Hi Mara, our 1U network switch needs its own plug-in power supply. Each switch runs on two that share the load, and customers want to change one from the aisle while the switch keeps working, bare-handed. It makes 12 V at 38.3 A (460 W) from 100-240 V mains, plus 2.5 A of 12 V standby. A dead unit mustn't drag the other down, and full load has to survive a 10 ms mains gap. Plan on 50,000 a year at a build cost of about $60.

The bay is fixed. It takes a body 86.4 wide, 40 high and 196.9 mm long. One broad face sits against the bay. The other broad face and both sides have a 1 mm gap, and the case must be earthed to the bay across it. At the back is a card-edge connector: 1.6 mm card, 71 wide and centred, standing 11.9 out of the body, its nearer face 8 mm from the seated broad face. Unplugging takes up to 67 N. The bay's left wall has two locking slots, 7.6 apart and 8 mm from the seated face on average, with their front edges 187 ahead of the body's rear. Whatever locks there must reach 3.2 out from the case. Customers use ordinary C13 cords, plugged in at the front.

Air goes in at the front and out at the back, no more than 20 K warmer. Cord aside, nothing may stand more than 40 mm out of the front, because of rack doors. Keep it under 1.1 kg. Releasing it should take no more than 25 N of thumb, and someone will jerk it, so the grip should take 150 N. It lives in dry indoor racks and has to pass IEC 62368-1.

## Design

**What the bay leaves me**

The bay fixes the outside, so the work is in packing. I measure x from the left side, y back from the front face and z from the broad face that has the gap. The connector puts the board at z 30.4 to 32. That leaves 7 mm behind it for solder joints and about 29 mm in front of it for tall parts.

The loads on the case are 67 N at every swap, a 150 N jerk now and then, and a thumb on the release. The thermal load is about 45 W of loss at full output, an estimate until a unit runs. Air carries that away with a 15 K rise at 45 / (1.2 x 1005 x 0.015) = 2.5 l/s.

**Fitting a fan, a mains inlet and a hand into 86 mm**

A fan at the rear would be in the connector's way: the card is 71 wide, and a 40 mm fan takes the full height. So the fan goes at the front. I take a stock 40 x 40 x 28 fan, rated at 24 CFM (11 l/s) in free air, which leaves margin for the resistance inside. It won't fit between two sheets that are 38 apart, so both halves of the case are cut away over it and its frame fills the opening. A foam strip, squeezed from 5 to 3.6 mm, closes most of the gap between it and the right wall.

The C14 inlet stands upright beside the fan, its flange from x 6.7 to 29.3. Lying flat, the 30.5 mm flange would reach x 37.2 and leave 4.6 mm before the fan. One foot of the handle is 9.2 mm across, and the lamp also has to fit.

For finger protection I could pierce a grille in the sheet, but 4.4 mm holes at 6 mm pitch are only 53% open. Two wire rings on two wire legs leave roughly 80% of the blades' annulus free, so the guard is wire. At the rear, where the sheet is there anyway, 52 such holes give 995 mm2, and 2.5 l/s passes at 2.5 m/s.

**The case**

An extruded aluminium tube would be lighter, but every slot, lug and thread would be machined, and the cost aim rules that out at 50,000 a year. I use two folded U shells and a front panel in pre-galvanised sheet, each from a progressive die. The cover is soft DX51D. Base and panel carry the handle, so they are HX420LAD, which yields from 420 MPa. Dry racks ask for no further finish.

The sheet is 1.0 mm, which the self-clinching standoffs need. In the harder base they and the earth stud are of hardened stainless. At 1.5 mm the roughly 60,000 mm2 of sheet would gain 235 g and take the unit past 1.1 kg. The dies ask for an inside radius of 1.0 and reliefs at the flange ends. Two turns of M3 thread in bare sheet are too few, so the tapped holes get drawn collars, 2.1 mm deep in all. Those in the harder sheet are to be proved when the dies are tried.

The cover's walls lie inside the base's with 0.1 mm of play. It slides 3.5 mm forward to hook over two tabs on the left, and four countersunk screws hold it. Five clips of 0.05 mm spring stainless, three on the cover and one on each side, stand 1.6 mm proud and are pressed down in the 1 mm gap. That earths the case to the bay.

**Locking and pulling**

A pivoting lever would need a pin and a coil spring as well. A single strip of hardened 420 stainless, riveted inside the left wall, is hinge, spring and lock in one, which also suits the cost. Two folded teeth pass through the wall. They are ramped behind, so they click in, and square in front.

The leaf is 0.8 x 10 and free from y 48.4. With the thumb at y -11, drawing the teeth in by 3.2 takes F = 6EId / (a²(3L - a)) = 6 x 200,000 x 0.427 x 3.2 / (38.4² x 139.8) = 8 N. Allowing for preload against the wall I expect about 12 N, still to be tested. A 1.0 mm leaf would be 1.95 times as stiff, and 12 N would become 23 N, too close to the limit.

The narrowest section is the 4.4 mm neck behind the teeth. At 13 N it sees 13 x 29.5 / (4.4 x 0.8² / 6) = 820 MPa. Across the front rivet's hole it is at most 13 x 66.5 / (7.9 x 0.8² / 6) = 1030 MPa. Steel at 48 HRC yields at about 1300 MPa, so it bears both; the edge of the hole sees more, so repeated presses are to be tested. The edge of the panel's window stops the leaf after 4.6 mm of travel. The moulded cap on its end swings about 6.5 mm toward the inlet to draw the teeth fully in. The inlet's mouth begins 3.2 mm from it, so a fitted plug blocks it and the cord has to come out first, to be tried with slim plugs too. I keep that: nobody can draw out a unit that is still on the mains.

The handle is a moulded loop of PA6-GF30, screwed to two ears 43.4 apart, one on the base and one on the panel. It reaches 35.5 mm out of the front. There are about 30 mm between its legs, less in the rounded corners, which is tight for two fingers. The panel's ear is the worse one, with a 4.9 mm lever and a section 13 x 1.0. A jerk at one end can put nearly all of the 150 N on it: 150 x 4.9 / 2.17 = 339 MPa, and 12 MPa of plain tension makes 351. DX51D may yield from about 140 and would bend, hence the HX420LAD. The inside of the ear's bends sees up to 30% more and may yield at the skin, but the whole section folds only at about 1.5 x 420 x 2.17 / 4.9 = 279 N.

**The board**

One four-layer FR4 board carries the circuit, with the boost stage's and half bridge's controllers on a small card upright on it. The board's own edge is the plug, so there is no output connector to buy. Mains filter and boost stage sit toward the fan, then the half bridge, with the 12 V output at the rear.

The bulk capacitor holds 400 V, which ripple takes down to about 390, and the converter runs down to 330 V. Full output, standby and losses draw 460 + 30 + 45 = 535 W. With 330 uF, which is 264 at 20% under nominal, that lasts 0.5 x 0.000264 x (390² - 330²) / 535 = 10.7 ms. A 270 uF part at the same tolerance would give 8.7 ms and fail. The can, 25 x 50, lies behind the boost choke.

ORing MOSFETs, not drawn here like the other small parts and the edge's contact fingers, keep a dead unit off the shared bus, and a small droop with load makes two units share. The presence and enable fingers are the shortest, so the output switches off before the power fingers part.

The bridge rectifier, the boost diode and the three 600 V MOSFETs are in insulated packages on two extruded aluminium sinks, with fins along the air's way. For the safety standard, 0.4 mm flame-retardant film lines base and cover, the transformer cores stand 2.5 mm above the board on their bobbins, and the fan's and lamp's wires pass the mains parts in a 4 kV sleeve. Fan, inlet, magnetics, semiconductors and fasteners are bought.

**Building it**

1. Clinch standoffs and earth stud into the base, add the side clips, rivet in the latch with its cap, bolt on the earth lug and lay in the liner.
2. Screw the devices to the sinks, complete the board and screw it down.
3. Screw the panel in with its lamp, then snap in the inlet.
4. Drop in the fan, tie its wires along the board in the sleeve, then fit washers, guard and handle.
5. Clip and line the cover, slide it on and screw it.

**Check against the brief**

- Body and card edge: met, 86.4 x 40 x 196.9 with a 71 x 1.6 card standing 11.9 out.
- Locking slots: teeth 3.2 out and 186.9 from the rear, as asked. They swing up to 0.5 forward as they retract but have only 0.1 free, so the unit may need a push of 0.4 inward to free them; to be tested. If the seated unit can't move in, the teeth must sit 0.4 further back.
- C13 cord: met, a C14 inlet at the front.
- Earthing across the gap: the clips are 1.6 high for 1 mm; contact resistance to be tested.
- Front projection: met, 35.5 against 40 mm.
- Mass: a like supply weighs 0.8 kg, but adding up the drawn pieces gives about 0.90 kg. Both are under 1.1, with 0.2 kg left for the wires and small parts not drawn; to be weighed.
- Bare-handed release under 25 N: 8 to 13 N expected, to be tested, as is the narrow grip with large hands.
- 67 N pull: to be tested. Pulled at the middle of the grip, the worse ear sees 33.5 x 4.9 / 2.17 = 76 MPa. A pull at one end can put nearly all of it on one ear, about 151 MPa, and HX420LAD yields from 420.
- 150 N jerk: by calculation either ear bears the whole of it, the worse one at 351 MPa against 420. The moulded loop with its hollowed legs, and the teeth in a latched jerk, must still be worked out before release. To be tested, also with the latch engaged.
- 10 ms gap: not secured. It is 10.7 ms by calculation, at the capacitor's low limit and with ripple, but 9.9 ms if the 400 V lies 1% low, and ageing takes more. It needs a larger capacitor or a converter that runs below 330 V; then to be tested with the 400 V at its lowest.
- 460 W from 100-240 V, standby, load sharing and a dead unit's isolation: to be tested. The controller's firmware is still to be written.
- Exhaust under 20 K: needs 1.9 l/s; flow through the full case to be tested.
- IEC 62368-1: designed for, to be tested.
- $60: not costed. The die-formed case, the one-strip latch, the board's own edge as plug and the stock fan and inlet serve it.

design.py (build123d, millimetres) builds the pieces and their assembly, and ends with product, the parts list, where each made piece names the folder of its shop programs. Its other words: bodies: what moves as one, the first standing still; joins: how the copies of a body hold; joints: a tree, each at 0 in the pose drawn; stops: copies that meet at the end of a range; cables: drawn only; order: each copy with the way it comes from, and how far; show: about six seconds of the product at work; stands: false if it is held, hung or bolted down; mounted: what a wall, door or bench holds; part_of: the larger machine; in_place: wound, tied or threaded where it sits; limbs: a latch, tab or flap that bends as part of its piece; yearly: how many are made in a year; spec: the ratings, loads, sizes and flows of such a product; tools: tool points with their payload. Part 1 of 2:

FILE: design.py
"""Hot-swap 460 W supply for a 1U network switch, lying with its base up."""
from math import atan2, cos, degrees, radians, sin, sqrt, tan

from build123d import *


# Case: x from the latch side, y from the fan's face, z from the cover
W, L, H = 86.4, 196.9, 40
T, R = 1.0, 1.0  # sheet, as thick as the clinch parts need; inside radius
BEND = T + R
RELIEF, FIT = 1.0, 0.1  # FIT: the cover's play a side between the base's walls
BASE_FRONT, KEY_Y = 6.5, 177.5
STEP_X, STEP_Y = 31, 5  # the panel steps back to the inlet
COLLAR_H, M3, PLAY = 1.1, 3, 0.3
SINK_D, SINK_HOLE, CASE_SCREW_L = 5.5, 4.3, 4
STANDOFFS = [(19, 40.5), (80.4, 40.5), (80.4, 120), (W / 2, 192.5)]
STANDOFF_AF, STANDOFF_D, STANDOFF_H = 4.8, 4.2, 8
BASE_SCREW, COVER_SCREW = (36.8, 10.5), (36.8, 5.5)
PANEL_SCREW = (11.5, 21.5)  # y, z in the left wall
LEFT_SCREWS, RIGHT_SCREWS = [(130, 8)], [(122, 8), (170, 8)]  # clear of the live control card
CATCH, CATCH_L, CATCH_W, CATCH_H = (23, 10), 6, 3, 1.5  # louvre that holds the inlet's face
HOOKS_Y, HOOK_WINDOW, HOOK_W, HOOK_Z, HOOK_REACH, SLIDE = (78.5, 179), 10, 2.4, 36, 3.2, 3.5
LOW_WALL = 6.5  # the cover's wall beside latch, clips and foam
LIP_X, SEAM_Z = 26.2, 17.6
GRILLE_H, VENT, VENT_PITCH, VENTS = 28.6, 4.4, 6, (13, 4)  # rear grille
REAR_LIP, REAR_TONGUE = 6.5, 9  # the base's lips beside its rear standoff screen the board's solder side
EARTH, STUD_HEAD, STUD_L = (31, 12), 4.6, 6  # y, z of the clinch stud in the left wall

# Grounding clips and their slots
CLIP_Y, CLIP_PITCH, CLIP_SPAN, CLIP_W, CLIP_H, CLIP_T, CLIP_R, CLIP_SLIT = 58.3, 20.6, 8.4, 14.4, 1.6, 0.05, 0.3, 0.4
CLIPS_X = [W / 2 + i * CLIP_PITCH for i in (-1, 0, 1)]
SLOT_L, SLOT_W, SIDE_CLIP_Z = 15, 1.6, 16
CLIP_LEG, CLIP_HOOK, CLIP_UNDER, CLIP_EAVES = (CLIP_SPAN - SLOT_W + CLIP_T) / 2, 0.55, T + 0.2, (5.8, 0.7)  # feet, legs and hooks
RECESS = (58.6, 15, 0.3)

# Fan, guard and handle; fan 40 seat: holes 32 apart
FAN, FAN_DEPTH, FAN_HOLES, FAN_X, FAN_Z = 40, 28, 32, 61.8, H / 2
FAN_CUT_W, FAN_CUT_Y, THROAT_R, LUG_R, LUG_HOLE = 41, 30.8, 20.3, 4.4, 4.6
WASHER_T, WIRE, RINGS, EYE_R, LEG_R = 1, 1.2, (27.6, 16.8), 2.8, 5
FOAM = (5, 28, 20)  # free size; the right strip seals, the left one only pads the fan
SQUEEZE = FOAM[0] - (W - T - FAN_X - FAN / 2)  # of the strip between fan and right wall
EAR_Y, EAR_W, EAR_LEFT, EAR_RIGHT = -5.5, 13, 32.8, 43.4
EAR_Z = (FAN_Z - EAR_W / 2, FAN_Z + EAR_W / 2)
HANDLE_X, HANDLE_SPAN, HANDLE_FRONT, HANDLE_R, LEG_T, LEG_LEAN = 59.7, 43.4, -35.5, 16, 6, 2
GRIP_T, GRIP_H, FOOT_D, FOOT_T, GROOVE_D, SCREW_HOLE = 4.6, 9.4, 9.2, 3, 6.2, 3.4
HANDLE_SCREWS = (HANDLE_X - HANDLE_SPAN / 2, HANDLE_X + HANDLE_SPAN / 2)
LAMP, LAMP_D = (37.3, 10.2), 5

# Inlet, IEC 60320 C14
INLET_X, INLET_Z = 18, 21
INLET_FLANGE, INLET_BODY = (22.6, 30.5, 3), (19.6, 27.5, 17)
C14_W, C14_H, C14_DEPTH, C14_PINS, C14_EARTH_OFF = 16.3, 24.25, 18, 14, 4
INLET_PINS = [(C14_EARTH_OFF / 2, 0), (-C14_EARTH_OFF / 2, C14_PINS / 2), (-C14_EARTH_OFF / 2, -C14_PINS / 2)]  # earth, live, neutral

# Latch: two teeth 187 from the rear, 3.2 proud of the common slot's side
LATCH_Z, LATCH_W, LATCH_T, LATCH_R, LATCH_ROOT, LATCH_END = 32, 10, 0.8, 1.2, 48.4, 71
TOOTH_Y, TOOTH_L, TOOTH_FLAT, TOOTH_OUT, TOOTH_PITCH = 10, 7.5, 1, 3.2, 7.6
TOOTH_SLOT = (TOOTH_Y - 1.5, TOOTH_Y + TOOTH_L + 0.5)  # the teeth swing 0.5 forward as they go in
NECK_W = TOOTH_PITCH - LATCH_T - 2 * LATCH_R
FLARE_Y, FLARE = 6, 8.5  # the arm leans out from the panel's window, whose edge is its stop
RIVETS_Y, RIVET_D, RIVET_HOLE, DIMPLE_D, DIMPLE_H = (55.5, 66.5), 2, 2.1, 4.5, 1.2
WINDOW_X, WINDOW_Z = 6.4, (26.5, 36)
CAP, CAP_X, CAP_Y, CAP_WINDOW = (4.6, 15.5, 13.5), 4.4, -3.5, (4, 2.5)
STUD_PITCH, STUDS = 1.6, (7, 9)
PADDLE_END = CAP_Y - CAP[1] + 1.8

# Boards, in their own u = W - x and v = y; the card edge is the 86 mm common slot's
BOARD_T, BOARD_U, BOARD_FRONT, BOARD_HOLE, LEAD_PLAY = 1.6, (2.4, 81.4), 35, 3.2, 0.3
EDGE_OUT, EDGE_IN = 11.9, 7.7
BOARD_HOLES = [(W - x, y) for x, y in STANDOFFS]
FILM, LINER_Y, LINER_WALL, LINER_NOTCH = 0.4, (68, 192), 29.5, 2  # insulating liners

# Heat sinks, control card and the large parts on the main board
SINK_U, SPINE, FIN, FIN_L, FIN_PITCH, FINS, DEVICE_Z = 35, 6, 1.6, 11, 5, 6, 18.3
SINKS = {"PFC sink": (69, 117), "Bridge sink": (118, 142)}  # from v, to v
SINK_FEET = {"PFC sink": (73, 104.7), "Bridge sink": (130, 139)}
CARD_U, CARD_V, CARD, CARD_PIN_Z, HEADER_PITCH = 6.2, 93, (42, 24), 4.5, 2.54
HEADER = [(i - 7.5) * HEADER_PITCH for i in (*range(11), 14, 15)]  # a gap before the half bridge's pins
LEADS = {  # u, v, diameter
    "filter choke": [(4, 5, 1), (-4, 5, 1), (4, -5, 1), (-4, -5, 1)],
    "boost choke": [(-6, -5, 1.1), (-6, 5, 1.1)],
    "bulk capacitor": [(-5, -28, 0.8), (5, -28, 0.8)],
    "transformer": [(6, -14.5, 1), (-6, -14.5, 1)] + [(u, 12, 1.8) for u in (-13, -9, -2, 2, 9, 13)],
    "standby transformer": [(u, -10, 0.7) for u in (10, 5, -5, -10)] + [(5, 8.5, 0.7), (10, 8.5, 0.7)],
    "rectifier": [(3.8, v, 1.3) for v in (7.62, 2.54, -2.54, -7.62)],
    "mosfet": [(3.6, -2.54, 0.8), (7.1, 0, 0.8), (3.6, 2.54, 0.8)],
    "diode": [(3.6, -2.54, 0.8), (3.6, 2.54, 0.8)],  # TO-220F-2: cathode, anode
    "relay": [(-2.35, -2.25, 0.8), (-2.35, -9.25, 0.8), (2.35, 9.25, 0.8), (-2.35, 9.25, 0.8)],
    "header": [(0, v, 0.7) for v in HEADER]}
PARTS = {"L1": ("filter choke", 50, 55.5), "L2": ("filter choke", 28, 55.5), "L3": ("boost choke", 60, 78), "C6": ("bulk capacitor", 67.5, 119),
         "T1": ("transformer", 24, 160.5), "T2": ("standby transformer", 63, 156.5), "J3": ("header", CARD_U + 3.5, CARD_V), "K1": ("relay", 11, 57),
         "D1": ("rectifier", SINK_U, 80.5), "Q1": ("mosfet", SINK_U, 98.5), "D2": ("diode", SINK_U, 111), "Q2": ("mosfet", SINK_U, 123.5), "Q3": ("mosfet", SINK_U, 136.5)}
ON_SINK = {"PFC sink": ("D1", "Q1", "D2"), "Bridge sink": ("Q2", "Q3")}
TAB = {"rectifier": 3.5, "mosfet": 2.7, "diode": 2.7}  # under the screw's head
CORES = {"transformer": (33, 20, 25), "standby transformer": (25, 7, 25)}  # wide, deep, high
CORE_LIFT, CORE_WALL = 2.5, 3.5  # the bobbin's base lies between core and board

# Plugs, and the sleeve that takes the fan's and the lamp's wires past the mains side
MAINS_PLUG, MAINS_PITCH, FAN_PLUG, LAMP_PLUG = (71.3, 50), 7.92, (74.5, 186), (76.5, 179.5)
SLEEVE_D, SLEEVE_BORE, SLEEVE_U, SLEEVE_FROM, SLEEVE_TO = 4, 3.2, 79.7, (52, 35.5), 166
TIES_V, TIE_W, TIE_T, TIE_HOLE = (42, 88, 154), 2.5, 1, 3  # the middle one clears the bulk capacitor
TIE_HOLES = [(SLEEVE_U - (SLEEVE_D + TIE_T) / 2, v) for v in TIES_V]

UP, DOWN = (Align.CENTER, Align.CENTER, Align.MIN), (Align.CENTER, Align.CENTER, Align.MAX)


def bent(*corners, t=T, r=R):
    """The section of a bent strip, from the corners of its middle line; r is the inside radius."""
    start, *knees, end = map(Vector, corners)
    with BuildSketch() as section:
        with BuildLine():
            for knee, following in zip(knees, knees[1:] + [end]):
                into, out = (knee - start).normalized(), (following - knee).normalized()
                lead = (r + t / 2) * tan(radians(into.get_angle(out)) / 2)
                Line(start, knee - into * lead)
                start = TangentArc(knee - into * lead, knee + out * lead, tangent=into) @ 1
            Line(start, end)
        trace(line_width=t)
    return section.sketch


def span(u0, u1, v0, v1, r=0, mode=Mode.ADD):
    """A rectangle between its limits."""
    with Locations(((u0 + u1) / 2, (v0 + v1) / 2)):
        RectangleRounded(u1 - u0, v1 - v0, r, mode=mode) if r else Rectangle(u1 - u0, v1 - v0, mode=mode)


def across(y):
    """The x-z plane at y; it faces the front."""
    return Plane.XZ.offset(-y)


def strap(plane, start, end, *corners, t=T, r=R):
    """Adds a bent strip, drawn on the plane, between two offsets from it."""
    extrude(plane.offset(start) * bent(*corners, t=t, r=r), end - start, dir=plane.z_dir)


def facing(point, way):
    return Plane(point, z_dir=way).location


def collars(*places):
    """Drawn collars, tapped M3."""
    with Locations(*places):
        Cylinder((M3 + T) / 2, COLLAR_H, align=UP)
        Cylinder(M3 / 2, 2 * (T + COLLAR_H), mode=Mode.SUBTRACT)


def countersinks(*places):
    with Locations(*places):
        CounterSinkHole(SINK_HOLE / 2, SINK_D / 2, T, 90)


def emboss(height, inward):
    """Presses the last sketch, on the sheet's outside, inward with walls at 45 degrees."""
    form = extrude(amount=height, taper=45, mode=Mode.PRIVATE)
    add(form.moved(Pos(Vector(inward) * T)))
    add(form, mode=Mode.SUBTRACT)


def clip_slots(*places, turn=0):
    with Locations(*[Location(p, turn) for p in places]), GridLocations(0, CLIP_SPAN, 1, 2):
        RectangleRounded(SLOT_L, SLOT_W, 0.4)


def fan_seat(x0, x1):
    """The front sheet round the fan's throat, with its lugs, between x0 and x1."""
    with BuildSketch() as seat:
        span(x0, x1, T + BEND, H - T - BEND)
        with Locations((FAN_X, FAN_Z)):
            Circle(THROAT_R, mode=Mode.SUBTRACT)
            Rectangle(FAN_HOLES, H, mode=Mode.SUBTRACT)
            with GridLocations(FAN_HOLES, FAN_HOLES, 2, 2):
                Circle(LUG_R)
            with GridLocations(FAN_HOLES, FAN_HOLES + LUG_R, 2, 2):
                Rectangle(2 * LUG_R, LUG_R)
            with GridLocations(FAN_HOLES, FAN_HOLES, 2, 2):
                Circle(LUG_HOLE / 2, mode=Mode.SUBTRACT)
        span(x0, x1, 0, H, mode=Mode.INTERSECT)
        fillet(seat.vertices().filter_by(lambda v: abs(v.Y - FAN_Z) > H / 2 - 0.01), 1.2)
        span(EAR_RIGHT - BEND - T, W, EAR_Z[0] - RELIEF, EAR_Z[1] + RELIEF, mode=Mode.SUBTRACT)
    return seat.sketch


BASE_SINKS = [facing((*BASE_SCREW, H), (0, 0, 1))]
BASE_SINKS += [facing((0, y, z), (-1, 0, 0)) for y, z in [PANEL_SCREW] + LEFT_SCREWS]
BASE_SINKS += [facing((W, y, z), (1, 0, 0)) for y, z in RIGHT_SCREWS]
COVER_SINK = facing((*COVER_SCREW, 0), (0, 0, -1))
BASE_COLLAR = facing((HANDLE_SCREWS[1], EAR_Y + T, FAN_Z), (0, 1, 0))
COVER_COLLARS = [sink * Pos(0, 0, -2 * T - FIT) * Rot(180, 0, 0) for sink in BASE_SINKS[2:]]
PANEL_COLLARS = [sink * Pos(0, 0, -2 * T) * Rot(180, 0, 0) for sink in BASE_SINKS[:2] + [COVER_SINK]]
PANEL_COLLARS += [facing((HANDLE_SCREWS[0], EAR_Y + T, FAN_Z), (0, 1, 0))]


def make_base():
    wall = W - T / 2
    with BuildPart() as base:
        strap(Plane.XZ, -L, -BEND, (T / 2, T), (T / 2, H - T / 2), (wall, H - T / 2), (wall, T))
        lips = ((BEND, (W - REAR_TONGUE) / 2), ((W + REAR_TONGUE) / 2, W - BEND + PLAY))
        with BuildSketch():  # front edge, fan cut-out, keying notch and the rear lips' reliefs
            span(-1, FAN_X, 0, BASE_FRONT)
            span(FAN_X - FAN_CUT_W / 2, FAN_X + FAN_CUT_W / 2, 0, FAN_CUT_Y, 0.4)
            span(W - BEND, W + 1, KEY_Y, L + 1)
            for x0, x1 in lips:
                span(x0, x1, L - BEND - T / 2, L + 1)
        extrude(amount=H, mode=Mode.SUBTRACT)
        for x0, x1 in lips:
            strap(Plane.YZ, x0 + RELIEF, x1 - RELIEF, (L - BEND - 1, H - T / 2), (L - T / 2, H - T / 2), (L - T / 2, H - REAR_LIP))
        # The right wall turns in as two fan lugs and the handle's ear.
        with BuildSketch(across(T)):
            add(fan_seat(FAN_X, W - BEND))
        extrude(amount=T)
        for z0, z1 in ((T + BEND, EAR_Z[0] - RELIEF), (EAR_Z[1] + RELIEF, H - T - BEND)):
            strap(Plane.XY, z0, z1, (wall, BEND + 1), (wall, T / 2), (W - BEND - 1, T / 2))
        strap(Plane.XY, *EAR_Z, (wall, BEND + 1), (wall, EAR_Y + T / 2), (HANDLE_SCREWS[1], EAR_Y + T / 2))
        with BuildSketch(across(EAR_Y + T)), Locations((HANDLE_SCREWS[1], FAN_Z)):
            RectangleRounded(FOOT_D, EAR_W, 4)
            span(0, EAR_W, -EAR_W, EAR_W, mode=Mode.SUBTRACT)
        extrude(amount=T)
        collars(BASE_COLLAR)
        # Windows in the left edge, each with a tab that the cover hooks over
        for y in HOOKS_Y:
            with BuildSketch(Plane.YZ):
                span(y - HOOK_WINDOW / 2, y + HOOK_WINDOW / 2, HOOK_Z - BEND - T, H + 1, 0.4)
            extrude(amount=BEND + T / 2, mode=Mode.SUBTRACT)
            strap(across(y), -HOOK_W / 2, HOOK_W / 2, (T / 2, HOOK_Z - 2 * BEND), (T / 2, HOOK_Z - T / 2), (HOOK_REACH, HOOK_Z - T / 2))
        # Floor: recess, clip slots, standoff seats and the catch
        with BuildSketch(Plane((W / 2, CLIP_Y, H), (1, 0, 0), (0, 0, -1))):
            RectangleRounded(RECESS[0] + 2 * RECESS[2], RECESS[1] + 2 * RECESS[2], 1)
        emboss(RECESS[2], (0, 0, -1))
        with BuildSketch(Plane.XY.offset(H)):
            clip_slots(*[(x, CLIP_Y) for x in CLIPS_X])
            with Locations(*STANDOFFS):
                Circle(STANDOFF_D / 2)
        extrude(amount=-2 * T, mode=Mode.SUBTRACT)
        for z, mode in ((H - T, Mode.ADD), (H, Mode.SUBTRACT)):
            with Locations(Pos(*CATCH, z) * Rot(-90, 0, 0)):
                Wedge(CATCH_L, CATCH_H, CATCH_W, CATCH_H, CATCH_W, CATCH_L - CATCH_H, CATCH_W, align=(Align.CENTER, Align.MIN, Align.CENTER), mode=mode)
        # Walls: clip slots, latch slots, rivet dimples and screw holes
        with BuildSketch(Plane.YZ):
            clip_slots((CLIP_Y, SIDE_CLIP_Z), turn=90)
        extrude(amount=W, mode=Mode.SUBTRACT)
        with BuildSketch(Plane.YZ), Locations(*[(y, LATCH_Z) for y in RIVETS_Y]):
            Circle(DIMPLE_D / 2 + DIMPLE_H)
        emboss(DIMPLE_H, (1, 0, 0))
        with BuildSketch(Plane.YZ):
            with Locations((sum(TOOTH_SLOT) / 2, LATCH_Z)), GridLocations(0, TOOTH_PITCH - LATCH_R + PLAY, 1, 2):
                RectangleRounded(TOOTH_SLOT[1] - TOOTH_SLOT[0], LATCH_T + LATCH_R + 3 * PLAY, 0.4)
            with Locations(*[(y, LATCH_Z) for y in RIVETS_Y]):
                Circle(RIVET_HOLE / 2)
            with Locations(EARTH):
                Circle(M3 / 2)
        extrude(amount=T + DIMPLE_H, mode=Mode.SUBTRACT)
        countersinks(*BASE_SINKS)
    return base.part


def inlet_opening(mode=Mode.SUBTRACT, below=0, above=0):
    w, h = INLET_BODY[0] / 2 + 0.1, INLET_BODY[1] / 2 + 0.1
    span(INLET_X - w, INLET_X + w, INLET_Z - h - below, INLET_Z + h + above, 0.4, mode)


def make_cover():
    left, right, top, lip = 1.5 * T + FIT, W - 1.5 * T - FIT, H - BEND, T + FIT + BEND + 0.2
    with BuildPart() as cover:
        strap(Plane.XZ, BEND - L, 0, (left, top), (left, T / 2), (right, T / 2), (right, top))
        with BuildSketch():  # front edge and fan cut-out
            span(-1, LIP_X + RELIEF, -1, STEP_Y + BEND)
            span(LIP_X, STEP_X, -1, STEP_Y)
            span(FAN_X - FAN_CUT_W / 2, FAN_X + FAN_CUT_W / 2, -1, FAN_CUT_Y, 0.4)
            span(FAN_X, W, -1, BEND + PLAY)
        extrude(amount=H, mode=Mode.SUBTRACT)
        with BuildSketch(Plane.YZ):  # left wall: low beside the latch, then two L slots
            span(0, HOOKS_Y[0] - SLIDE, LOW_WALL, H, 0.4)
            for y in HOOKS_Y:
                span(y - SLIDE - HOOK_W / 2 - 0.4, y + HOOK_W / 2 + 0.4, HOOK_Z - BEND - PLAY, HOOK_Z + PLAY, 0.4)
                span(y - SLIDE - HOOK_W / 2 - 0.4, y - SLIDE + HOOK_W / 2 + 0.4, HOOK_Z - 1, H)
        extrude(amount=2 * T + FIT, mode=Mode.SUBTRACT)
        with BuildSketch(Plane.YZ.offset(W)):  # right wall: low beside the foam and the clip's hooks
            span(-1, CLIP_Y + CLIP_SPAN / 2 + 2, LOW_WALL, H + 1, 1)
        extrude(amount=-2 * T - FIT, mode=Mode.SUBTRACT)
        # The front lip closes the inlet's opening.
        strap(Plane.YZ, lip, LIP_X, (STEP_Y + BEND + 1, T / 2), (STEP_Y + T / 2, T / 2), (STEP_Y + T / 2, BEND + 1))
        with BuildSketch(across(STEP_Y + T)):
            span(T + 0.2, LIP_X, BEND + RELIEF, SEAM_Z - PLAY)
            inlet_opening()
        extrude(amount=T)
        # The rear lip is the grille
        strap(Plane.YZ, lip, W - lip, (L - BEND - 1, T / 2), (L - T / 2, T / 2), (L - T / 2, GRILLE_H))
        with BuildSketch(across(L)), Locations((W / 2, (GRILLE_H + BEND) / 2)), GridLocations(VENT_PITCH, VENT_PITCH, *VENTS):
            RectangleRounded(VENT, VENT, 0.5)
        extrude(amount=T, mode=Mode.SUBTRACT)
        with BuildSketch():
            clip_slots(*[(x, CLIP_Y) for x in CLIPS_X])
        extrude(amount=T, mode=Mode.SUBTRACT)
        countersinks(COVER_SINK)
        collars(*COVER_COLLARS)
    return cover.part


def make_front_panel():
    face, step, low, high = T / 2, STEP_Y + T / 2, T + BEND, H - T - BEND
    tab = (STEP_X + BEND, FAN_X - FAN_HOLES / 2 - LUG_R - RELIEF)
    with BuildPart() as panel:
        strap(Plane.XY, low, high, (INLET_X, step), (STEP_X + T / 2, step), (STEP_X + T / 2, face), (LAMP[0], face))
        with BuildSketch(across(T)):
            add(fan_seat(STEP_X + BEND, FAN_X))
        extrude(amount=T)
        with BuildSketch(across(STEP_Y + T)):
            span(T + BEND, INLET_X, SEAM_Z, high)
        extrude(amount=T)
        with BuildSketch(across(STEP_Y + T)):
            inlet_opening(Mode.ADD, below=H)
            span(0, WINDOW_X, *WINDOW_Z, 0.4)
        extrude(amount=T, mode=Mode.SUBTRACT)
        with BuildSketch(across(T)), Locations(LAMP):
            Circle(LAMP_D / 2 + 0.05)
        extrude(amount=T, mode=Mode.SUBTRACT)
        # Flanges that lie inside base and cover
        under = H - 1.5 * T
        strap(Plane.YZ, *tab, (face, high - 1), (face, under), (BASE_SCREW[1] + 4.5, under))
        strap(Plane.YZ, *tab, (face, low + 1), (face, 1.5 * T), (COVER_SCREW[1] + 4.5, 1.5 * T))
        strap(Plane.YZ, T + BEND, STEP_X + T - BEND, (step, high - 0.5), (step, under), (CATCH[1] + 4, under))
        strap(Plane.XY, SEAM_Z, WINDOW_Z[0] - RELIEF, (T + BEND + 1, step), (1.5 * T, step), (1.5 * T, PANEL_SCREW[0] + 4.5))
        with BuildSketch(Plane.XY.offset(H)), Locations(CATCH):
            RectangleRounded(CATCH_L + 2 * PLAY, CATCH_W + 2 * PLAY, 0.2)
        extrude(amount=-2 * T, mode=Mode.SUBTRACT)
        # The handle's ear is folded out of the fan's throat; its free leg ends just over the face.
        out, back = EAR_RIGHT - T / 2, EAR_LEFT + T / 2
        strap(Plane.XY, *EAR_Z, (EAR_RIGHT - BEND - 1, face), (out, face), (out, EAR_Y + T / 2), (back, EAR_Y + T / 2), (back, -0.1))
        collars(*PANEL_COLLARS)
    return panel.part

def latch_plan():
    """The leaf seen from the side: foot, arm, neck, and a paddle with a key hole for the cap"""
    shoulder = TOOTH_Y + TOOTH_L + RELIEF
    with BuildSketch() as plan:
        lower, upper = ([(PADDLE_END, LATCH_W / 2), (neck, LATCH_W / 2), (neck, NECK_W / 2), (shoulder, NECK_W / 2), (shoulder + 5, LATCH_W / 2), (LATCH_END, LATCH_W / 2)]
                        for neck in (TOOTH_Y - RELIEF, CAP_Y - 2))
        Polygon(*[(y, -z) for y, z in lower], *upper[::-1], align=None)
        fillet(plan.vertices(), 0.5)
        with Locations(*[(y, 0) for y in RIVETS_Y]):
            Circle(RIVET_HOLE / 2, mode=Mode.SUBTRACT)
        with Locations((PADDLE_END + 3, 0)):
            Circle(1.3, mode=Mode.SUBTRACT)
    return plan.sketch


def make_latch_spring():
    arm = T + LATCH_T / 2
    foot, out = arm + DIMPLE_H, arm - FLARE_Y * tan(radians(FLARE))
    with BuildPart() as latch:
        strap(Plane.XY, LATCH_Z - LATCH_W / 2, LATCH_Z + LATCH_W / 2, (foot, LATCH_END), (foot, LATCH_ROOT + DIMPLE_H / tan(radians(30))),
              (arm, LATCH_ROOT), (arm, FLARE_Y), (out, 0), (CAP_X, CAP_Y + 1), (CAP_X, PADDLE_END), t=LATCH_T, r=LATCH_R)
        with BuildSketch(Plane.YZ), Locations((0, LATCH_Z)):
            add(latch_plan())
        extrude(amount=2 * CAP_X, mode=Mode.INTERSECT)
        # Two teeth, square in front and ramped behind
        low, high = LATCH_Z - TOOTH_PITCH / 2, LATCH_Z + TOOTH_PITCH / 2
        strap(Plane.XZ, -TOOTH_Y - TOOTH_L, -TOOTH_Y, (-TOOTH_OUT, low), (arm, low), (arm, high), (-TOOTH_OUT, high), t=LATCH_T, r=LATCH_R)
        with BuildSketch():
            Polygon((0, TOOTH_Y + TOOTH_L), (-TOOTH_OUT, TOOTH_Y + TOOTH_L), (-TOOTH_OUT, TOOTH_Y + TOOTH_FLAT), align=None)
        extrude(amount=H, both=True, mode=Mode.SUBTRACT)
    return latch.part


def make_latch_cap():
    """Moulded over the spring's paddle, about the place where that enters; the studs face -x."""
    thick, long, high = CAP
    with BuildPart() as cap:
        with BuildSketch(Plane.YZ):
            span(-long, 0, -high / 2, high / 2, 1.2)
        extrude(amount=thick / 2, both=True, taper=1.5)
        fillet(cap.edges().group_by(Axis.X)[0] + cap.edges().group_by(Axis.X)[-1], 0.5)
        with Locations(facing((-thick / 2, -long / 2, 0), (-1, 0, 0))), GridLocations(STUD_PITCH, STUD_PITCH, *STUDS):
            Cone(0.6, 0.35, 0.35, align=UP)
        with BuildSketch(Plane.YZ), Locations((-CAP_Y, 0)):
            add(latch_plan())
        extrude(amount=LATCH_T / 2, both=True, mode=Mode.SUBTRACT)
        with BuildSketch(Plane.YZ.offset(LATCH_T / 2)), Locations((-long / 2, 0)):  # the window of the pin that holds the paddle
            RectangleRounded(*CAP_WINDOW, 0.5)
        extrude(amount=thick, taper=-1, mode=Mode.SUBTRACT)
    return cap.part


def make_handle():
    """About the middle between its feet; it reaches toward -y."""
    front, root = HANDLE_FRONT - EAR_Y, HANDLE_SPAN / 2
    with BuildPart() as handle:
        with BuildSketch():
            with BuildLine():
                FilletPolyline((root, 2), (root - LEG_LEAN, front), (LEG_LEAN - root, front), (-root, 2), radius=HANDLE_R)
                inner = root - LEG_T
                FilletPolyline((inner, 2), (inner - 0.7, front + GRIP_T), (0.7 - inner, front + GRIP_T), (-inner, 2), radius=HANDLE_R - GRIP_T)
                Line((inner, 2), (root, 2))
                Line((-inner, 2), (-root, 2))
            make_face()
        extrude(amount=GRIP_H / 2, taper=1.5)
        fillet(handle.edges().filter_by(lambda e: abs(e.center().Z) > GRIP_H / 2 - 0.1 and e.center().Y < 1), 2.1)
        split(bisect_by=Plane.XZ)
        mirror(about=Plane.XY)
        with BuildSketch(Plane.XZ), GridLocations(HANDLE_SPAN, 0, 2, 1):
            Circle(FOOT_D / 2)
        extrude(amount=FOOT_T)
        with BuildSketch(across(-FOOT_T)), GridLocations(HANDLE_SPAN, 0, 2, 1):
            Circle(GROOVE_D / 2)
        extrude(amount=-front, taper=-0.6, mode=Mode.SUBTRACT)
        with BuildSketch(Plane.XZ), GridLocations(HANDLE_SPAN, 0, 2, 1):
            Circle(SCREW_HOLE / 2)
        extrude(amount=FOOT_T, mode=Mode.SUBTRACT)
    return handle.part


def make_ground_clip():
    """Its roof curls into two feet that stand on z = 0, the case's outer face; its legs grip the web between two slots and hook under it."""
    under, t = -CLIP_UNDER - CLIP_T / 2, CLIP_T
    half = [(CLIP_LEG - CLIP_HOOK, under), (CLIP_LEG, under), (CLIP_LEG, t / 2), (CLIP_EAVES[0], t / 2), CLIP_EAVES]
    with BuildPart() as clip:
        strap(Plane.YZ, -CLIP_W / 2, CLIP_W / 2, *half, (0, CLIP_H - t / 2), *[(-y, z) for y, z in half[::-1]], t=t, r=CLIP_R)
        with BuildSketch(Plane.YZ.offset(-CLIP_W / 6 - 2 * CLIP_SLIT / 3), Plane.YZ.offset(CLIP_W / 6 - CLIP_SLIT / 3)):  # three fingers on one back
            span(-CLIP_SPAN, CLIP_SPAN, -0.4, CLIP_H)
            span(0, CLIP_SPAN, -2 * T, CLIP_H)
        extrude(amount=CLIP_SLIT, mode=Mode.SUBTRACT)
    return clip.part


def make_guard_ring(d):
    with BuildPart() as ring:
        Torus(d / 2, WIRE / 2)
    return ring.part


def guard_leg_path():
    """A V over the rings, stepping down to an eye at each end; the eyes lie on z = 0."""
    eye, lead = FAN_HOLES / 2 / cos(radians(45)), 60
    knee, touch = eye - EYE_R / sin(radians(lead)), Vector(eye, 0) + Vector(EYE_R, 0).rotate(Axis.Z, 90 + lead)
    half = [Vector(p).rotate(Axis.Z, 45) for p in ((15.3, 0, 2 * WIRE), (17.7, 0, 0), (knee, 0, 0), touch)]
    with BuildLine() as path:
        FilletPolyline(*[(p.X, -p.Y, p.Z) for p in half[::-1]], (0, 0, 2 * WIRE), *half, radius=[1.5] * 3 + [LEG_R] + [1.5] * 3)
        for side in (1, -1):
            CenterArc((FAN_HOLES / 2, side * FAN_HOLES / 2), EYE_R, side * (135 + lead), -side * 295)
    return path.wire()


def make_guard_leg():
    path = guard_leg_path()
    with BuildPart() as leg:
        with BuildSketch(Plane(path @ 0, z_dir=path % 0)):
            Circle(WIRE / 2)
        sweep(path=path)
    return leg.part


def cross_recess(top, across_arms, depth):
    with BuildPart() as recess:
        with BuildSketch(Plane.XY.offset(top)):
            Rectangle(across_arms, 0.8)
            Rectangle(0.8, across_arms)
        extrude(amount=-depth)
        with Locations((0, 0, top - depth)):
            Cone(0.5, across_arms / 2, depth, align=UP, mode=Mode.INTERSECT)
    return recess.part


def make_screw(d, length, head, recess):
    """A cross-recessed screw; head: its outline as (radius, z), from the shank upward."""
    with BuildPart() as screw:
        with BuildSketch(Plane.XZ):
            Polygon((0, -length), (d / 2 - 0.35, -length), (d / 2, 0.35 - length), *head, (0, head[-1][1]), align=None)
        revolve()
        add(cross_recess(head[-1][1], *recess), mode=Mode.SUBTRACT)
    return screw.part


def make_case_screw():
    sunk = (SINK_D - SINK_HOLE) / 2
    return make_screw(M3, CASE_SCREW_L, [(M3 / 2, -sunk), (SINK_HOLE / 2, -sunk), (SINK_D / 2, 0)], (3, 1.4))


def make_pan_screw(length):
    return make_screw(M3, length, [(M3 / 2, 0), (2.8, 0), (2.8, 1.1), (2.4, 1.9), (1.6, 2.4)], (3, 1.6))


def make_fan_screw():
    return make_screw(4, 12, [(2, -1.15), (2.9, -0.25), (2.9, 0)], (3.8, 1.8))


def make_ring(outer, bore, thick):
    with BuildPart() as ring:
        Cylinder(outer / 2, thick, align=UP)
        Hole(bore / 2)
    return ring.part


def make_standoff():
    with BuildPart() as standoff:
        with BuildSketch():  # the head is clinched flush into the sheet; only its face is drawn
            RegularPolygon(STANDOFF_AF / 2, 6, major_radius=False)
        extrude(amount=-0.1)
        Cylinder(STANDOFF_D / 2, STANDOFF_H, align=UP)
        Hole(M3 / 2)
    return standoff.part


def make_fan_frame():
    """Its front face on z = 0, the air leaving toward -z."""
    flange, barrel, bore, hub = 4, 21.2, 19, 11
    with BuildPart() as frame:
        with BuildSketch():
            Circle(barrel)
            with GridLocations(FAN_HOLES, FAN_HOLES, 2, 2):
                Circle(3.7)
        extrude(amount=-FAN_DEPTH)
        with BuildSketch(Plane.XZ):  # the barrel flares into the rear flange
            Polygon((0, flange - FAN_DEPTH), (barrel + 1.5, flange - FAN_DEPTH), (barrel, flange + 2.5 - FAN_DEPTH), (0, flange + 2.5 - FAN_DEPTH), align=None)
        revolve()
        Box(FAN, FAN, FAN_DEPTH, align=DOWN, mode=Mode.INTERSECT)
        with BuildSketch(Plane.XY.offset(-flange), Plane.XY.offset(-FAN_DEPTH)):
            RectangleRounded(FAN, FAN, 3)
        extrude(amount=flange)
        Hole(bore)
        with GridLocations(FAN_HOLES, FAN_HOLES, 2, 2):
            Hole(1.75)
        with BuildSketch(Plane.XY.offset(-FAN_DEPTH)):
            Circle(hub)
            with PolarLocations(15, 4, 45):
                Rectangle(10, 1.6)
        extrude(amount=3)
        with Locations((0, 0, -FAN_DEPTH)):
            Cylinder(4, FAN_DEPTH - 5, align=UP)
    return frame.part


def make_fan_rotor():
    with BuildPart() as rotor:
        with BuildSketch(Plane.XY.offset(-1.5)):
            Circle(11)
        extrude(amount=-22.5)
        fillet(rotor.edges().sort_by(Axis.Z)[-1], 2)
        with BuildSketch(Plane.XY.offset(-4), mode=Mode.PRIVATE) as root:
            span(10, 18.3, -0.8, 0.8)
        blade = Solid.extrude_linear_with_rotation(root.face().moved(Pos(0, 0, -4)), (0, 0, 0), (0, 0, -16), 65)
        with PolarLocations(0, 5):
            add(blade)
        with Locations((0, 0, -24)):
            Cylinder(4.05, 19.05, align=UP, mode=Mode.SUBTRACT)
        with Locations((0, 0, -2.5)), PolarLocations(7.5, 10):  # balancing pockets
            Cylinder(1.2, 1, align=UP, mode=Mode.SUBTRACT)
    return rotor.part


def make_inlet():
    """The panel's face on z = 0, the mouth toward +z, the earth side toward +x."""
    w, h = C14_W / 2, C14_H / 2
    with BuildPart() as inlet:
        with BuildSketch():
            RectangleRounded(*INLET_FLANGE[:2], 1.2)
        extrude(amount=INLET_FLANGE[2])
        with BuildSketch():
            RectangleRounded(*INLET_BODY[:2], 1)
        extrude(amount=-INLET_BODY[2])
        with BuildSketch(Plane.XY.offset(INLET_FLANGE[2])) as recess:
            Polygon((-w, -h), (w - 4.6, -h), (w, 4.6 - h), (w, h - 4.6), (w - 4.6, h), (-w, h), align=None)
            fillet(recess.vertices().group_by(Axis.X)[0], 2)
        extrude(amount=-C14_DEPTH, mode=Mode.SUBTRACT)
        with BuildSketch(), Locations(*INLET_PINS):
            Rectangle(4, 2)
        extrude(amount=-INLET_BODY[2], mode=Mode.SUBTRACT)
        side = INLET_BODY[0] / 2
        with BuildSketch(Plane.XZ):  # snap barbs
            Polygon((-side - 0.7, -T), (-side, -T - 4), (-side, -T), align=None)
            Polygon((side, -T), (side, -T - 4), (side + 0.7, -T), align=None)
        extrude(amount=2.5, both=True)
    return inlet.part


def make_inlet_pin(length):
    with BuildPart() as pin:
        with BuildSketch(Plane.XY.offset(-INLET_BODY[2] - 6)):
            Rectangle(4, 2)
        extrude(amount=6 + INLET_BODY[2] + INLET_FLANGE[2] - C14_DEPTH + length)
        chamfer(pin.edges().group_by(Axis.Z)[-1], 0.6)
    return pin.part


def make_lamp():
    with BuildPart() as lamp:
        Cylinder(LAMP_D / 2, T + 2.6, align=UP)
        fillet(lamp.edges().sort_by(Axis.Z)[-1], 2.3)
        Cylinder(2.9, 1, align=DOWN)
        with GridLocations(2.54, 0, 2, 1):
            Box(0.5, 0.5, 4, align=DOWN)
    return lamp.part


def make_foam():
    with BuildPart() as foam:
        Box(FOAM[2], FOAM[1], FOAM[0], align=UP)
    return foam.part


def make_rivet():
    grip = T + LATCH_T
    with BuildPart() as rivet:
        with BuildSketch(Plane.XZ):
            with BuildLine():
                Polyline((1.75, 0), (RIVET_D / 2, 0), (RIVET_D / 2, -grip), (1.75, -grip))
                RadiusArc((1.75, -grip), (0, -grip - 1.2), 1.9)
                Line((0, -grip - 1.2), (0, 1.2))
                RadiusArc((0, 1.2), (1.75, 0), 1.9)
            make_face()
        revolve()
    return rivet.part


def make_stud():
    with BuildPart() as stud:
        Cylinder(STUD_HEAD / 2, 0.1, align=DOWN)  # the ribbed head is clinched flush into the sheet; only its face is drawn
        Cylinder(M3 / 2, STUD_L, align=UP)
        chamfer(stud.edges().sort_by(Axis.Z)[-1], 0.35)
    return stud.part


def make_nut():
    with BuildPart() as nut:
        with BuildSketch():
            RegularPolygon(2.75, 6, major_radius=False)
        extrude(amount=2.4)
        Hole(M3 / 2)
    return nut.part


def make_earth_lug():
    with BuildPart() as lug:
        with BuildSketch():
            Circle(3)
            span(0, 9, -1.5, 1.5)
            Circle(1.6, mode=Mode.SUBTRACT)
        extrude(amount=0.6)
        with BuildSketch(Plane.YZ.offset(5)), Locations((0, 1.7)):
            Circle(1.6)
        extrude(amount=4)
    return lug.part


def make_base_liner():
    with BuildPart() as liner:
        with BuildSketch():
            span(5, W - 2, BOARD_FRONT - 2, STANDOFFS[3][1] - 6, 2)
            with Locations(*STANDOFFS[:1]):
                Circle(3, mode=Mode.SUBTRACT)
            for x, y in STANDOFFS[1:3]:
                span(x - 3, W + 3, y - 3, y + 3, 2, Mode.SUBTRACT)
        extrude(amount=FILM)
    return liner.part


def make_cover_liner():
    left, right, floor = 2 * T + FIT + FILM / 2, W - 2 * T - FIT - FILM / 2, T + FILM / 2
    with BuildPart() as liner:
        strap(Plane.XZ, -LINER_Y[1], -LINER_Y[0], (left, LINER_WALL), (left, floor), (right, floor), (right, LINER_WALL), t=FILM)
        with Locations(*COVER_COLLARS):
            Cylinder(2.5, 2, mode=Mode.SUBTRACT)
        with BuildSketch(Plane.YZ):  # clear of the latch's foot
            span(0, LATCH_END + LINER_NOTCH, LATCH_Z - LATCH_W / 2 - LINER_NOTCH, H, 1)
        extrude(amount=W / 2, mode=Mode.SUBTRACT)
    return liner.part


def board_outline():
    with BuildSketch() as outline:
        span(*BOARD_U, BOARD_FRONT, L)
        span(EDGE_IN, W - EDGE_IN, L - 1, L + EDGE_OUT)
        fillet(outline.vertices(), 1)
    return outline.sketch


def make_main_board():
    with BuildPart() as board:
        extrude(board_outline(), BOARD_T)
        with BuildSketch():
            with Locations(*BOARD_HOLES, *[(SINK_U - SPINE / 2, v) for feet in SINK_FEET.values() for v in feet]):
                Circle(BOARD_HOLE / 2)
            with Locations(*TIE_HOLES):
                Circle(TIE_HOLE / 2)
            for kind, u, v in PARTS.values():
                for du, dv, d in LEADS[kind]:
                    with Locations((u + du, v + dv)):
                        Circle((d + LEAD_PLAY) / 2)
        extrude(amount=BOARD_T, mode=Mode.SUBTRACT)
    return board.part


def card_outline():
    with BuildSketch() as outline:
        span(-CARD[0] / 2, CARD[0] / 2, 0, CARD[1], 1)
    return outline.sketch


def make_control_card():
    with BuildPart() as card:
        extrude(card_outline(), BOARD_T)
        with Locations(*[(v, CARD_PIN_Z) for v in HEADER]):
            Hole(0.5)
    return card.part


def sink_section():
    """An extruded comb; the devices lie on u = 0."""
    with BuildSketch() as comb:
        span(-SPINE, 0, 0, (FINS - 1) * FIN_PITCH + FIN)
        for i in range(FINS):
            span(-SPINE - FIN_L, -SPINE, i * FIN_PITCH, i * FIN_PITCH + FIN)
        fillet(comb.vertices(), 0.6)
    return comb.sketch


def make_sink(name):
    start, end = SINKS[name]
    with BuildPart() as sink:
        extrude(across(start) * sink_section(), end - start, dir=(0, 1, 0))
        with Locations(*[facing((0, PARTS[ref][2], DEVICE_Z), (1, 0, 0)) for ref in ON_SINK[name]]):
            Hole(M3 / 2, SPINE + 1)
        with Locations(*[facing((-SPINE / 2, v, 0), (0, 0, -1)) for v in SINK_FEET[name]]):
            Hole(M3 / 2, 8)
            Hole(1.25, 10)
    return sink.part


def leads(kind, top):
    for u, v, d in LEADS[kind]:
        with Locations((u, v, -BOARD_T - 1.5)):
            Cylinder(d / 2, BOARD_T + 1.5 + top, align=UP)


def make_choke(kind, d, thick, foot, way):
    """A wound ring, upright on its foot."""
    with BuildPart() as choke:
        Box(*foot, 1.5, align=UP)
        with BuildSketch(Plane((0, 0, d / 2 + 0.5), z_dir=way)):
            Circle(d / 2)
            Circle(d / 5, mode=Mode.SUBTRACT)
        ring = extrude(amount=thick / 2, both=True, mode=Mode.PRIVATE)
        add(ring.fillet(d / 8, ring.edges().filter_by(GeomType.CIRCLE)))
        leads(kind, 1)
    return choke.part


def make_core(kind):
    """Two ferrite halves round the winding, on top of the bobbin's base."""
    wide, deep, high = CORES[kind]
    with BuildPart() as core:
        with BuildSketch(Plane.XZ), Locations((0, CORE_LIFT + high / 2)):
            Rectangle(wide, high)
            Rectangle(wide - 2 * CORE_WALL, high - 2 * CORE_WALL, mode=Mode.SUBTRACT)
        extrude(amount=deep / 2, both=True)
    return core.part


def make_transformer(kind):
    """The winding on its bobbin, whose insulating base stands out round the core and carries the pins."""
    (wide, _, high), rows = CORES[kind], [v for _, v, _ in LEADS[kind]]
    with BuildPart() as transformer:
        with BuildSketch():
            span(-wide / 2 - 0.5, wide / 2 + 0.5, min(rows) - 1.5, max(rows) + 2)
        extrude(amount=CORE_LIFT)
        Cylinder(wide / 2 - CORE_WALL - 0.5, CORE_LIFT + high - CORE_WALL, align=UP)
        add(make_core(kind), mode=Mode.SUBTRACT)
        leads(kind, 1)
    return transformer.part


def make_bulk_capacitor():
    with BuildPart() as can:
        with BuildSketch(Plane.XZ), Locations((0, 12.5)):
            Circle(12.5)
        extrude(amount=25, both=True)
        fillet(can.edges().filter_by(GeomType.CIRCLE), 1)
        leads("bulk capacitor", 12.9)
        for u, v, d in LEADS["bulk capacitor"]:
            with Locations(facing((u, v, 12.5), (0, 1, 0))):
                Cylinder(d / 2 - 0.05, 4, align=UP)
    return can.part


def make_device(kind):
    """An insulated power package; its back lies on u = 0, and its flat leads are cranked away from the sink."""
    wide, thick, foot, top, row = (22, 3.5, 3.8, 22.3, 2.1) if kind == "rectifier" else (10, 4.5, 5.7, 21.6, 2.8)
    with BuildPart() as device:
        with BuildSketch(Plane.XZ):
            span(0, TAB[kind], foot, top)
            span(0, thick, foot, DEVICE_Z - 3.4)
        extrude(amount=wide / 2, both=True)
        with Locations(facing((TAB[kind], 0, DEVICE_Z), (1, 0, 0))):
            Hole(BOARD_HOLE / 2)
        for u, v, d in LEADS[kind]:
            half = sqrt(d**2 - 0.5**2) / 2
            strap(across(v), -half, half, (u, -BOARD_T - 1.5), (u, foot - 3), (row, foot - 1.2), (row, foot + 0.5), t=0.5, r=0.5)
    return device.part


def make_relay():
    with BuildPart() as relay:
        Box(7.2, 20.5, 15.3, align=UP)
        leads("relay", 1)
    return relay.part


def make_header():
    with BuildPart() as header:
        Box(2.5, HEADER[-1] - HEADER[0] + HEADER_PITCH, 2.5, align=UP)
        leads("header", CARD_PIN_Z + 0.35)
        with Locations(*[facing((0, v, CARD_PIN_Z), (-1, 0, 0)) for v in HEADER]):
            Cylinder(0.32, 4.5, align=UP)
    return header.part


def sleeve_path(out=0, up=0):
    """Along the board's front edge, then along its edge on the latch side."""
    (start, front), edge, z = SLEEVE_FROM, SLEEVE_U + out, SLEEVE_D / 2 + up
    with BuildLine() as path:
        FilletPolyline((start, front - out, z), (edge, front - out, z), (edge, SLEEVE_TO, z), radius=5 + out)
    return path.wire()


def make_sleeve():
    path = sleeve_path()
    with BuildPart() as sleeve:
        with BuildSketch(Plane(path @ 0, z_dir=path % 0)):
            Circle(SLEEVE_D / 2)
            Circle(SLEEVE_BORE / 2, mode=Mode.SUBTRACT)
        sweep(path=path)
    return sleeve.part


def make_tie():
    """Round the sleeve and the board's edge, through a hole; z = 0 is the board's top."""
    r = SLEEVE_D / 2
    with BuildPart() as tie:
        with BuildSketch(Plane.XZ):
            span(-r - TIE_T, r + TIE_T, -BOARD_T - TIE_T, SLEEVE_D + TIE_T, 1.2)
            span(-r, r, -BOARD_T, SLEEVE_D, 0.2, Mode.SUBTRACT)
        extrude(amount=TIE_W / 2, both=True)
        with Locations((0, 0, SLEEVE_D + TIE_T)):
            Box(4, 4.5, 2.5, align=UP)
    return tie.part


CASE = Pos(0, 0, CLIP_H)
FAN_AT = CASE * Pos(FAN_X, T, FAN_Z) * Rot(90, 0, 0)
INLET_AT = CASE * Pos(INLET_X, STEP_Y, INLET_Z) * Rot(90, 0, 0)
LAMP_AT = CASE * Pos(LAMP[0], T, LAMP[1]) * Rot(90, 0, 0)
EARTH_AT = CASE * Plane((0, *EARTH), (0, 0, 1), (1, 0, 0)).location
BOARD_AT = CASE * Pos(W, 0, H - STANDOFF_H) * Rot(0, 180, 0)
PARTS_AT = BOARD_AT * Pos(0, 0, BOARD_T)
EYE_Z = T + WASHER_T + WIRE / 2
RINGS_AT = FAN_AT * Pos(0, 0, EYE_Z + WIRE) * Rot(0, 0, 45)  # each ring's ends meet under a leg, whose weld closes them


def part_at(ref):
    return PARTS_AT * Pos(*PARTS[ref][1:])


if __name__ == "__main__":
    clip, leg, foam, standoff, rivet, mosfet = make_ground_clip(), make_guard_leg(), make_foam(), make_standoff(), make_rivet(), make_device("mosfet")
    case_screw, pan_screw, fan_screw, washer, mains_pin = make_case_screw(), make_pan_screw(8), make_fan_screw(), make_ring(8.6, 4, WASHER_T), make_inlet_pin(12)
    filter_choke, tie = make_choke("filter choke", 20, 12, (12, 14), (1, 0, 0)), make_tie()
    fan_holes = GridLocations(FAN_HOLES, FAN_HOLES, 2, 2).locations
    assembly = Compound(children=[
        CASE * make_base(),  # Base-1

        CASE * make_cover(),  # Cover-1
        CASE * make_front_panel(),  # Front panel-1
        *[CASE * sink * case_screw for sink in BASE_SINKS + [COVER_SINK]],  # Case screw
        *[CASE * Pos(x, y, H) * Rot(180, 0, 0) * standoff for x, y in STANDOFFS],  # Standoff
        *[CASE * Pos(x, CLIP_Y, 0) * Rot(180, 0, 0) * clip for x in CLIPS_X],  # Ground clip
        *[CASE * Pos(x, CLIP_Y, SIDE_CLIP_Z) * Rot(0, turn, 0) * clip for x, turn in ((0, -90), (W, 90))],  # Ground clip
        CASE * make_latch_spring(),  # Latch spring-1
        *[CASE * facing((DIMPLE_H, y, LATCH_Z), (-1, 0, 0)) * rivet for y in RIVETS_Y],  # Rivet
        CASE * Pos(CAP_X, CAP_Y, LATCH_Z) * make_latch_cap(),  # Latch cap-1
        CASE * Pos(HANDLE_X, EAR_Y, FAN_Z) * make_handle(),  # Handle-1
        *[CASE * facing((x, EAR_Y - FOOT_T, FAN_Z), (0, -1, 0)) * pan_screw for x in HANDLE_SCREWS],  # Handle screw
        FAN_AT * make_fan_frame(),  # Fan frame-1
        FAN_AT * make_fan_rotor(),  # Fan rotor-1
        *[FAN_AT * Pos(x, 1, FOAM[2] / 2 - FAN_DEPTH) * Rot(0, turn, 0) * foam for x, turn in (((FAN - SQUEEZE) / 2, 90), (-FAN / 2, -90))],  # Foam strip
        *[FAN_AT * hole * Pos(0, 0, T) * washer for hole in fan_holes],  # Rubber washer
        *[FAN_AT * Pos(0, 0, EYE_Z) * Rot(0, 0, turn) * leg for turn in (0, 180)],  # Guard leg
        RINGS_AT * make_guard_ring(RINGS[0]),  # Outer guard ring-1
        RINGS_AT * make_guard_ring(RINGS[1]),  # Inner guard ring-1
        *[FAN_AT * hole * Pos(0, 0, EYE_Z + WIRE) * fan_screw for hole in fan_holes],  # Fan screw
        LAMP_AT * make_lamp(),  # Status LED-1
        INLET_AT * make_inlet(),  # Inlet-1
        INLET_AT * Pos(INLET_PINS[0]) * make_inlet_pin(15),  # Earth pin-1
        *[INLET_AT * Pos(pin) * mains_pin for pin in INLET_PINS[1:]],  # Mains pin
        EARTH_AT * make_stud(),  # Earth stud-1
        EARTH_AT * Pos(0, 0, T) * make_ring(6, 3.2, 0.4),  # Toothed washer-1
        EARTH_AT * Pos(0, 0, T + 0.4) * make_earth_lug(),  # Earth lug-1
        EARTH_AT * Pos(0, 0, T + 1) * make_nut(),  # Earth nut-1
        CASE * Pos(0, 0, H - T - RECESS[2] - FILM) * make_base_liner(),  # Base liner-1
        CASE * make_cover_liner(),  # Cover liner-1
        BOARD_AT * make_main_board(),  # Main board-1
        *[PARTS_AT * Pos(hole) * pan_screw for hole in BOARD_HOLES],  # Board screw
        PARTS_AT * Pos(CARD_U, CARD_V) * Plane.YZ.location * make_control_card(),  # Control card-1
        part_at("J3") * make_header(),  # Card header-1
        part_at("K1") * make_relay(),  # Inrush relay-1
        PARTS_AT * Pos(SINK_U, 0) * make_sink("PFC sink"),  # PFC sink-1
        PARTS_AT * Pos(SINK_U, 0) * make_sink("Bridge sink"),  # Bridge sink-1
        *[BOARD_AT * facing((SINK_U - SPINE / 2, v, 0), (0, 0, -1)) * pan_screw for feet in SINK_FEET.values() for v in feet],  # Sink screw
        *[part_at(ref) * facing((TAB[PARTS[ref][0]], 0, DEVICE_Z), (1, 0, 0)) * pan_screw for refs in ON_SINK.values() for ref in refs],  # Device screw
        part_at("D1") * make_device("rectifier"),  # Bridge rectifier-1
        part_at("D2") * make_device("diode"),  # Boost diode-1
        *[part_at(ref) * mosfet for ref in ("Q1", "Q2", "Q3")],  # MOSFET
        *[part_at(ref) * filter_choke for ref in ("L1", "L2")],  # Filter choke
        part_at("L3") * make_choke("boost choke", 26, 15, (18, 15), (0, 1, 0)),  # Boost choke-1
        part_at("C6") * make_bulk_capacitor(),  # Bulk capacitor-1
        part_at("T1") * make_transformer("transformer"),  # Transformer-1
        part_at("T1") * make_core("transformer"),  # Transformer core-1
        part_at("T2") * make_transformer("standby transformer"),  # Standby transformer-1
        part_at("T2") * make_core("standby transformer"),  # Standby core-1
        PARTS_AT * make_sleeve(),  # Wire sleeve-1
        *[PARTS_AT * Pos(SLEEVE_U, v) * tie for v in TIES_V],  # Cable tie
    ])


def made(folder, material, finish, **more):
    return {"folder": folder, "material": material, "finish": finish, **more}


def bought(name, material, finish, **more):
    return {"bought": name, "material": material, "finish": finish, **more}


def thread(male, d, pitch, z0, z1):
    return [{"male": male, "d": d, "pitch": pitch, "from": [0, 0, z0], "to": [0, 0, z1]}]


def copies(name, *numbers):
    return [f"{name}-{n}" for n in numbers]


def put(names, way, travel=50):
    return {"put": names if isinstance(names, list) else [names], "from": way, "travel": travel}


def at(place, *point):
    return list((place * Pos(*point)).position)


def cable(d, finish, *through):
    return {"d": d, "finish": finish, "through": [["case", point, way] for point, way in through]}


def lead(colour, start, pin, lane, *by):
    """A low-voltage wire through the sleeve; its plug is left off"""
    path = PARTS_AT * sleeve_path(cos(radians(60 * lane)), sin(radians(60 * lane)))
    inside = [(list(edge @ 0), list(edge % 0)) for edge in path.order_edges()] + [(list(path @ 1), REAR)]
    return cable(1, f"{colour} plastic", (start, REAR), *by, *inside, (at(PARTS_AT, *pin, 6), ABOVE))


def mains_wire(colour, pin, side):
    """From the inlet to the header on the board; its shrink sleeve and its plug are left off"""
    plug = PARTS_AT * Pos(MAINS_PLUG[0] + side * MAINS_PITCH / 2, MAINS_PLUG[1])
    return cable(2, f"{colour} plastic", (at(INLET_AT, *pin, TAIL), REAR), (at(plug, 0, -8, 19), REAR), (at(plug, 0, 0, 10), ABOVE))


SHEET, STRONG_SHEET, PAN = "galvanised steel DX51D", "galvanised steel HX420LAD", {"bought": "ISO7045 M3x8", "finish": "nickel"}
FAN_UNIT, INLET_UNIT = "fan 40 x 28 12 V 6 W 24 CFM 340 Pa", "IEC 60320 C14 inlet, snap-in, 10 A 250 V"
MAIN_UNIT = "LLC transformer PQ32, 16 : 1 + 1, with resonant inductance, reinforced insulation 4 kV, loss 4.5 W"
STANDBY_UNIT = "flyback transformer EF25, 12 V 3.3 A, reinforced insulation 4 kV, loss 1.3 W"
LEFT, RIGHT, FRONT, REAR, BELOW, ABOVE = [-1, 0, 0], [1, 0, 0], [0, -1, 0], [0, 1, 0], [0, 0, -1], [0, 0, 1]
LEADED = ["Filter choke-1", "Filter choke-2", "Boost choke-1", "Bulk capacitor-1", "Transformer-1", "Standby transformer-1", "Inrush relay-1"]
PFC_DEVICES, BRIDGE_DEVICES = ["Bridge rectifier-1", "MOSFET-1", "Boost diode-1"], copies("MOSFET", 2, 3)
TIES, TAIL = copies("Cable tie", 1, 2, 3), -INLET_BODY[2] - 6
LATCH_TURN = round(degrees(atan2(WINDOW_X - T - LATCH_T, LATCH_ROOT - FLARE_Y)), 1)

product = {
    "name": "Hot-swap 460 W switch power supply", "yearly": 50000,
    "pieces": {
        "Base": made("base", STRONG_SHEET, "zinc steel"), "Cover": made("cover", SHEET, "zinc steel"), "Front panel": made("front_panel", STRONG_SHEET, "zinc steel"),
        "Ground clip": made("ground_clip", "stainless spring steel 301", "stainless steel", flexible=True),
        "Latch spring": made("latch_spring", "stainless steel 420", "stainless steel", flexible=True),
        "Latch cap": made("latch_cap", "PC-ABS V0", "black plastic"),
        "Handle": made("handle", "PA6-GF30 V0", "#24406e plastic"),
        "Guard leg": made("guard_leg", "mild steel S235", "chrome"),
        "Outer guard ring": made("outer_ring", "mild steel S235", "chrome"), "Inner guard ring": made("inner_ring", "mild steel S235", "chrome"),
        "Foam strip": made("foam_strip", "foam", "black foam"),
        "Base liner": made("base_liner", "PC V0", "black plastic", flexible=True), "Cover liner": made("cover_liner", "PC V0", "black plastic", flexible=True),
        "Main board": made("main_board", "FR4", "green"), "Control card": made("control_card", "FR4", "green"),
        "PFC sink": made("pfc_sink", "aluminium 6063-T6", "aluminium"), "Bridge sink": made("bridge_sink", "aluminium 6063-T6", "aluminium"),
        "Case screw": bought("undercut countersunk screw M3 x 4, cross recess", "steel", "nickel", threads=thread(True, M3, 0.5, -0.6, -CASE_SCREW_L)),
        "Fan screw": bought("countersunk thread-forming fan screw 4 x 12", "steel", "nickel", threads=thread(True, 4, -1.4, -2, -12)),
        "Handle screw": PAN, "Board screw": PAN, "Sink screw": PAN, "Device screw": PAN,  # all M3 screws have a locking patch, which is left off
        "Standoff": bought("self-clinching standoff M3 x 8 for hard sheet, hexagon head, hole 4.2", "stainless steel 420", "stainless steel", threads=thread(False, M3, 0.5, STANDOFF_H, 0)),
        "Earth stud": bought("self-clinching stud M3 x 6 for hard sheet, flush ribbed head 4.6, hole 3", "stainless steel 420", "stainless steel", threads=thread(True, M3, 0.5, 2, STUD_L)),
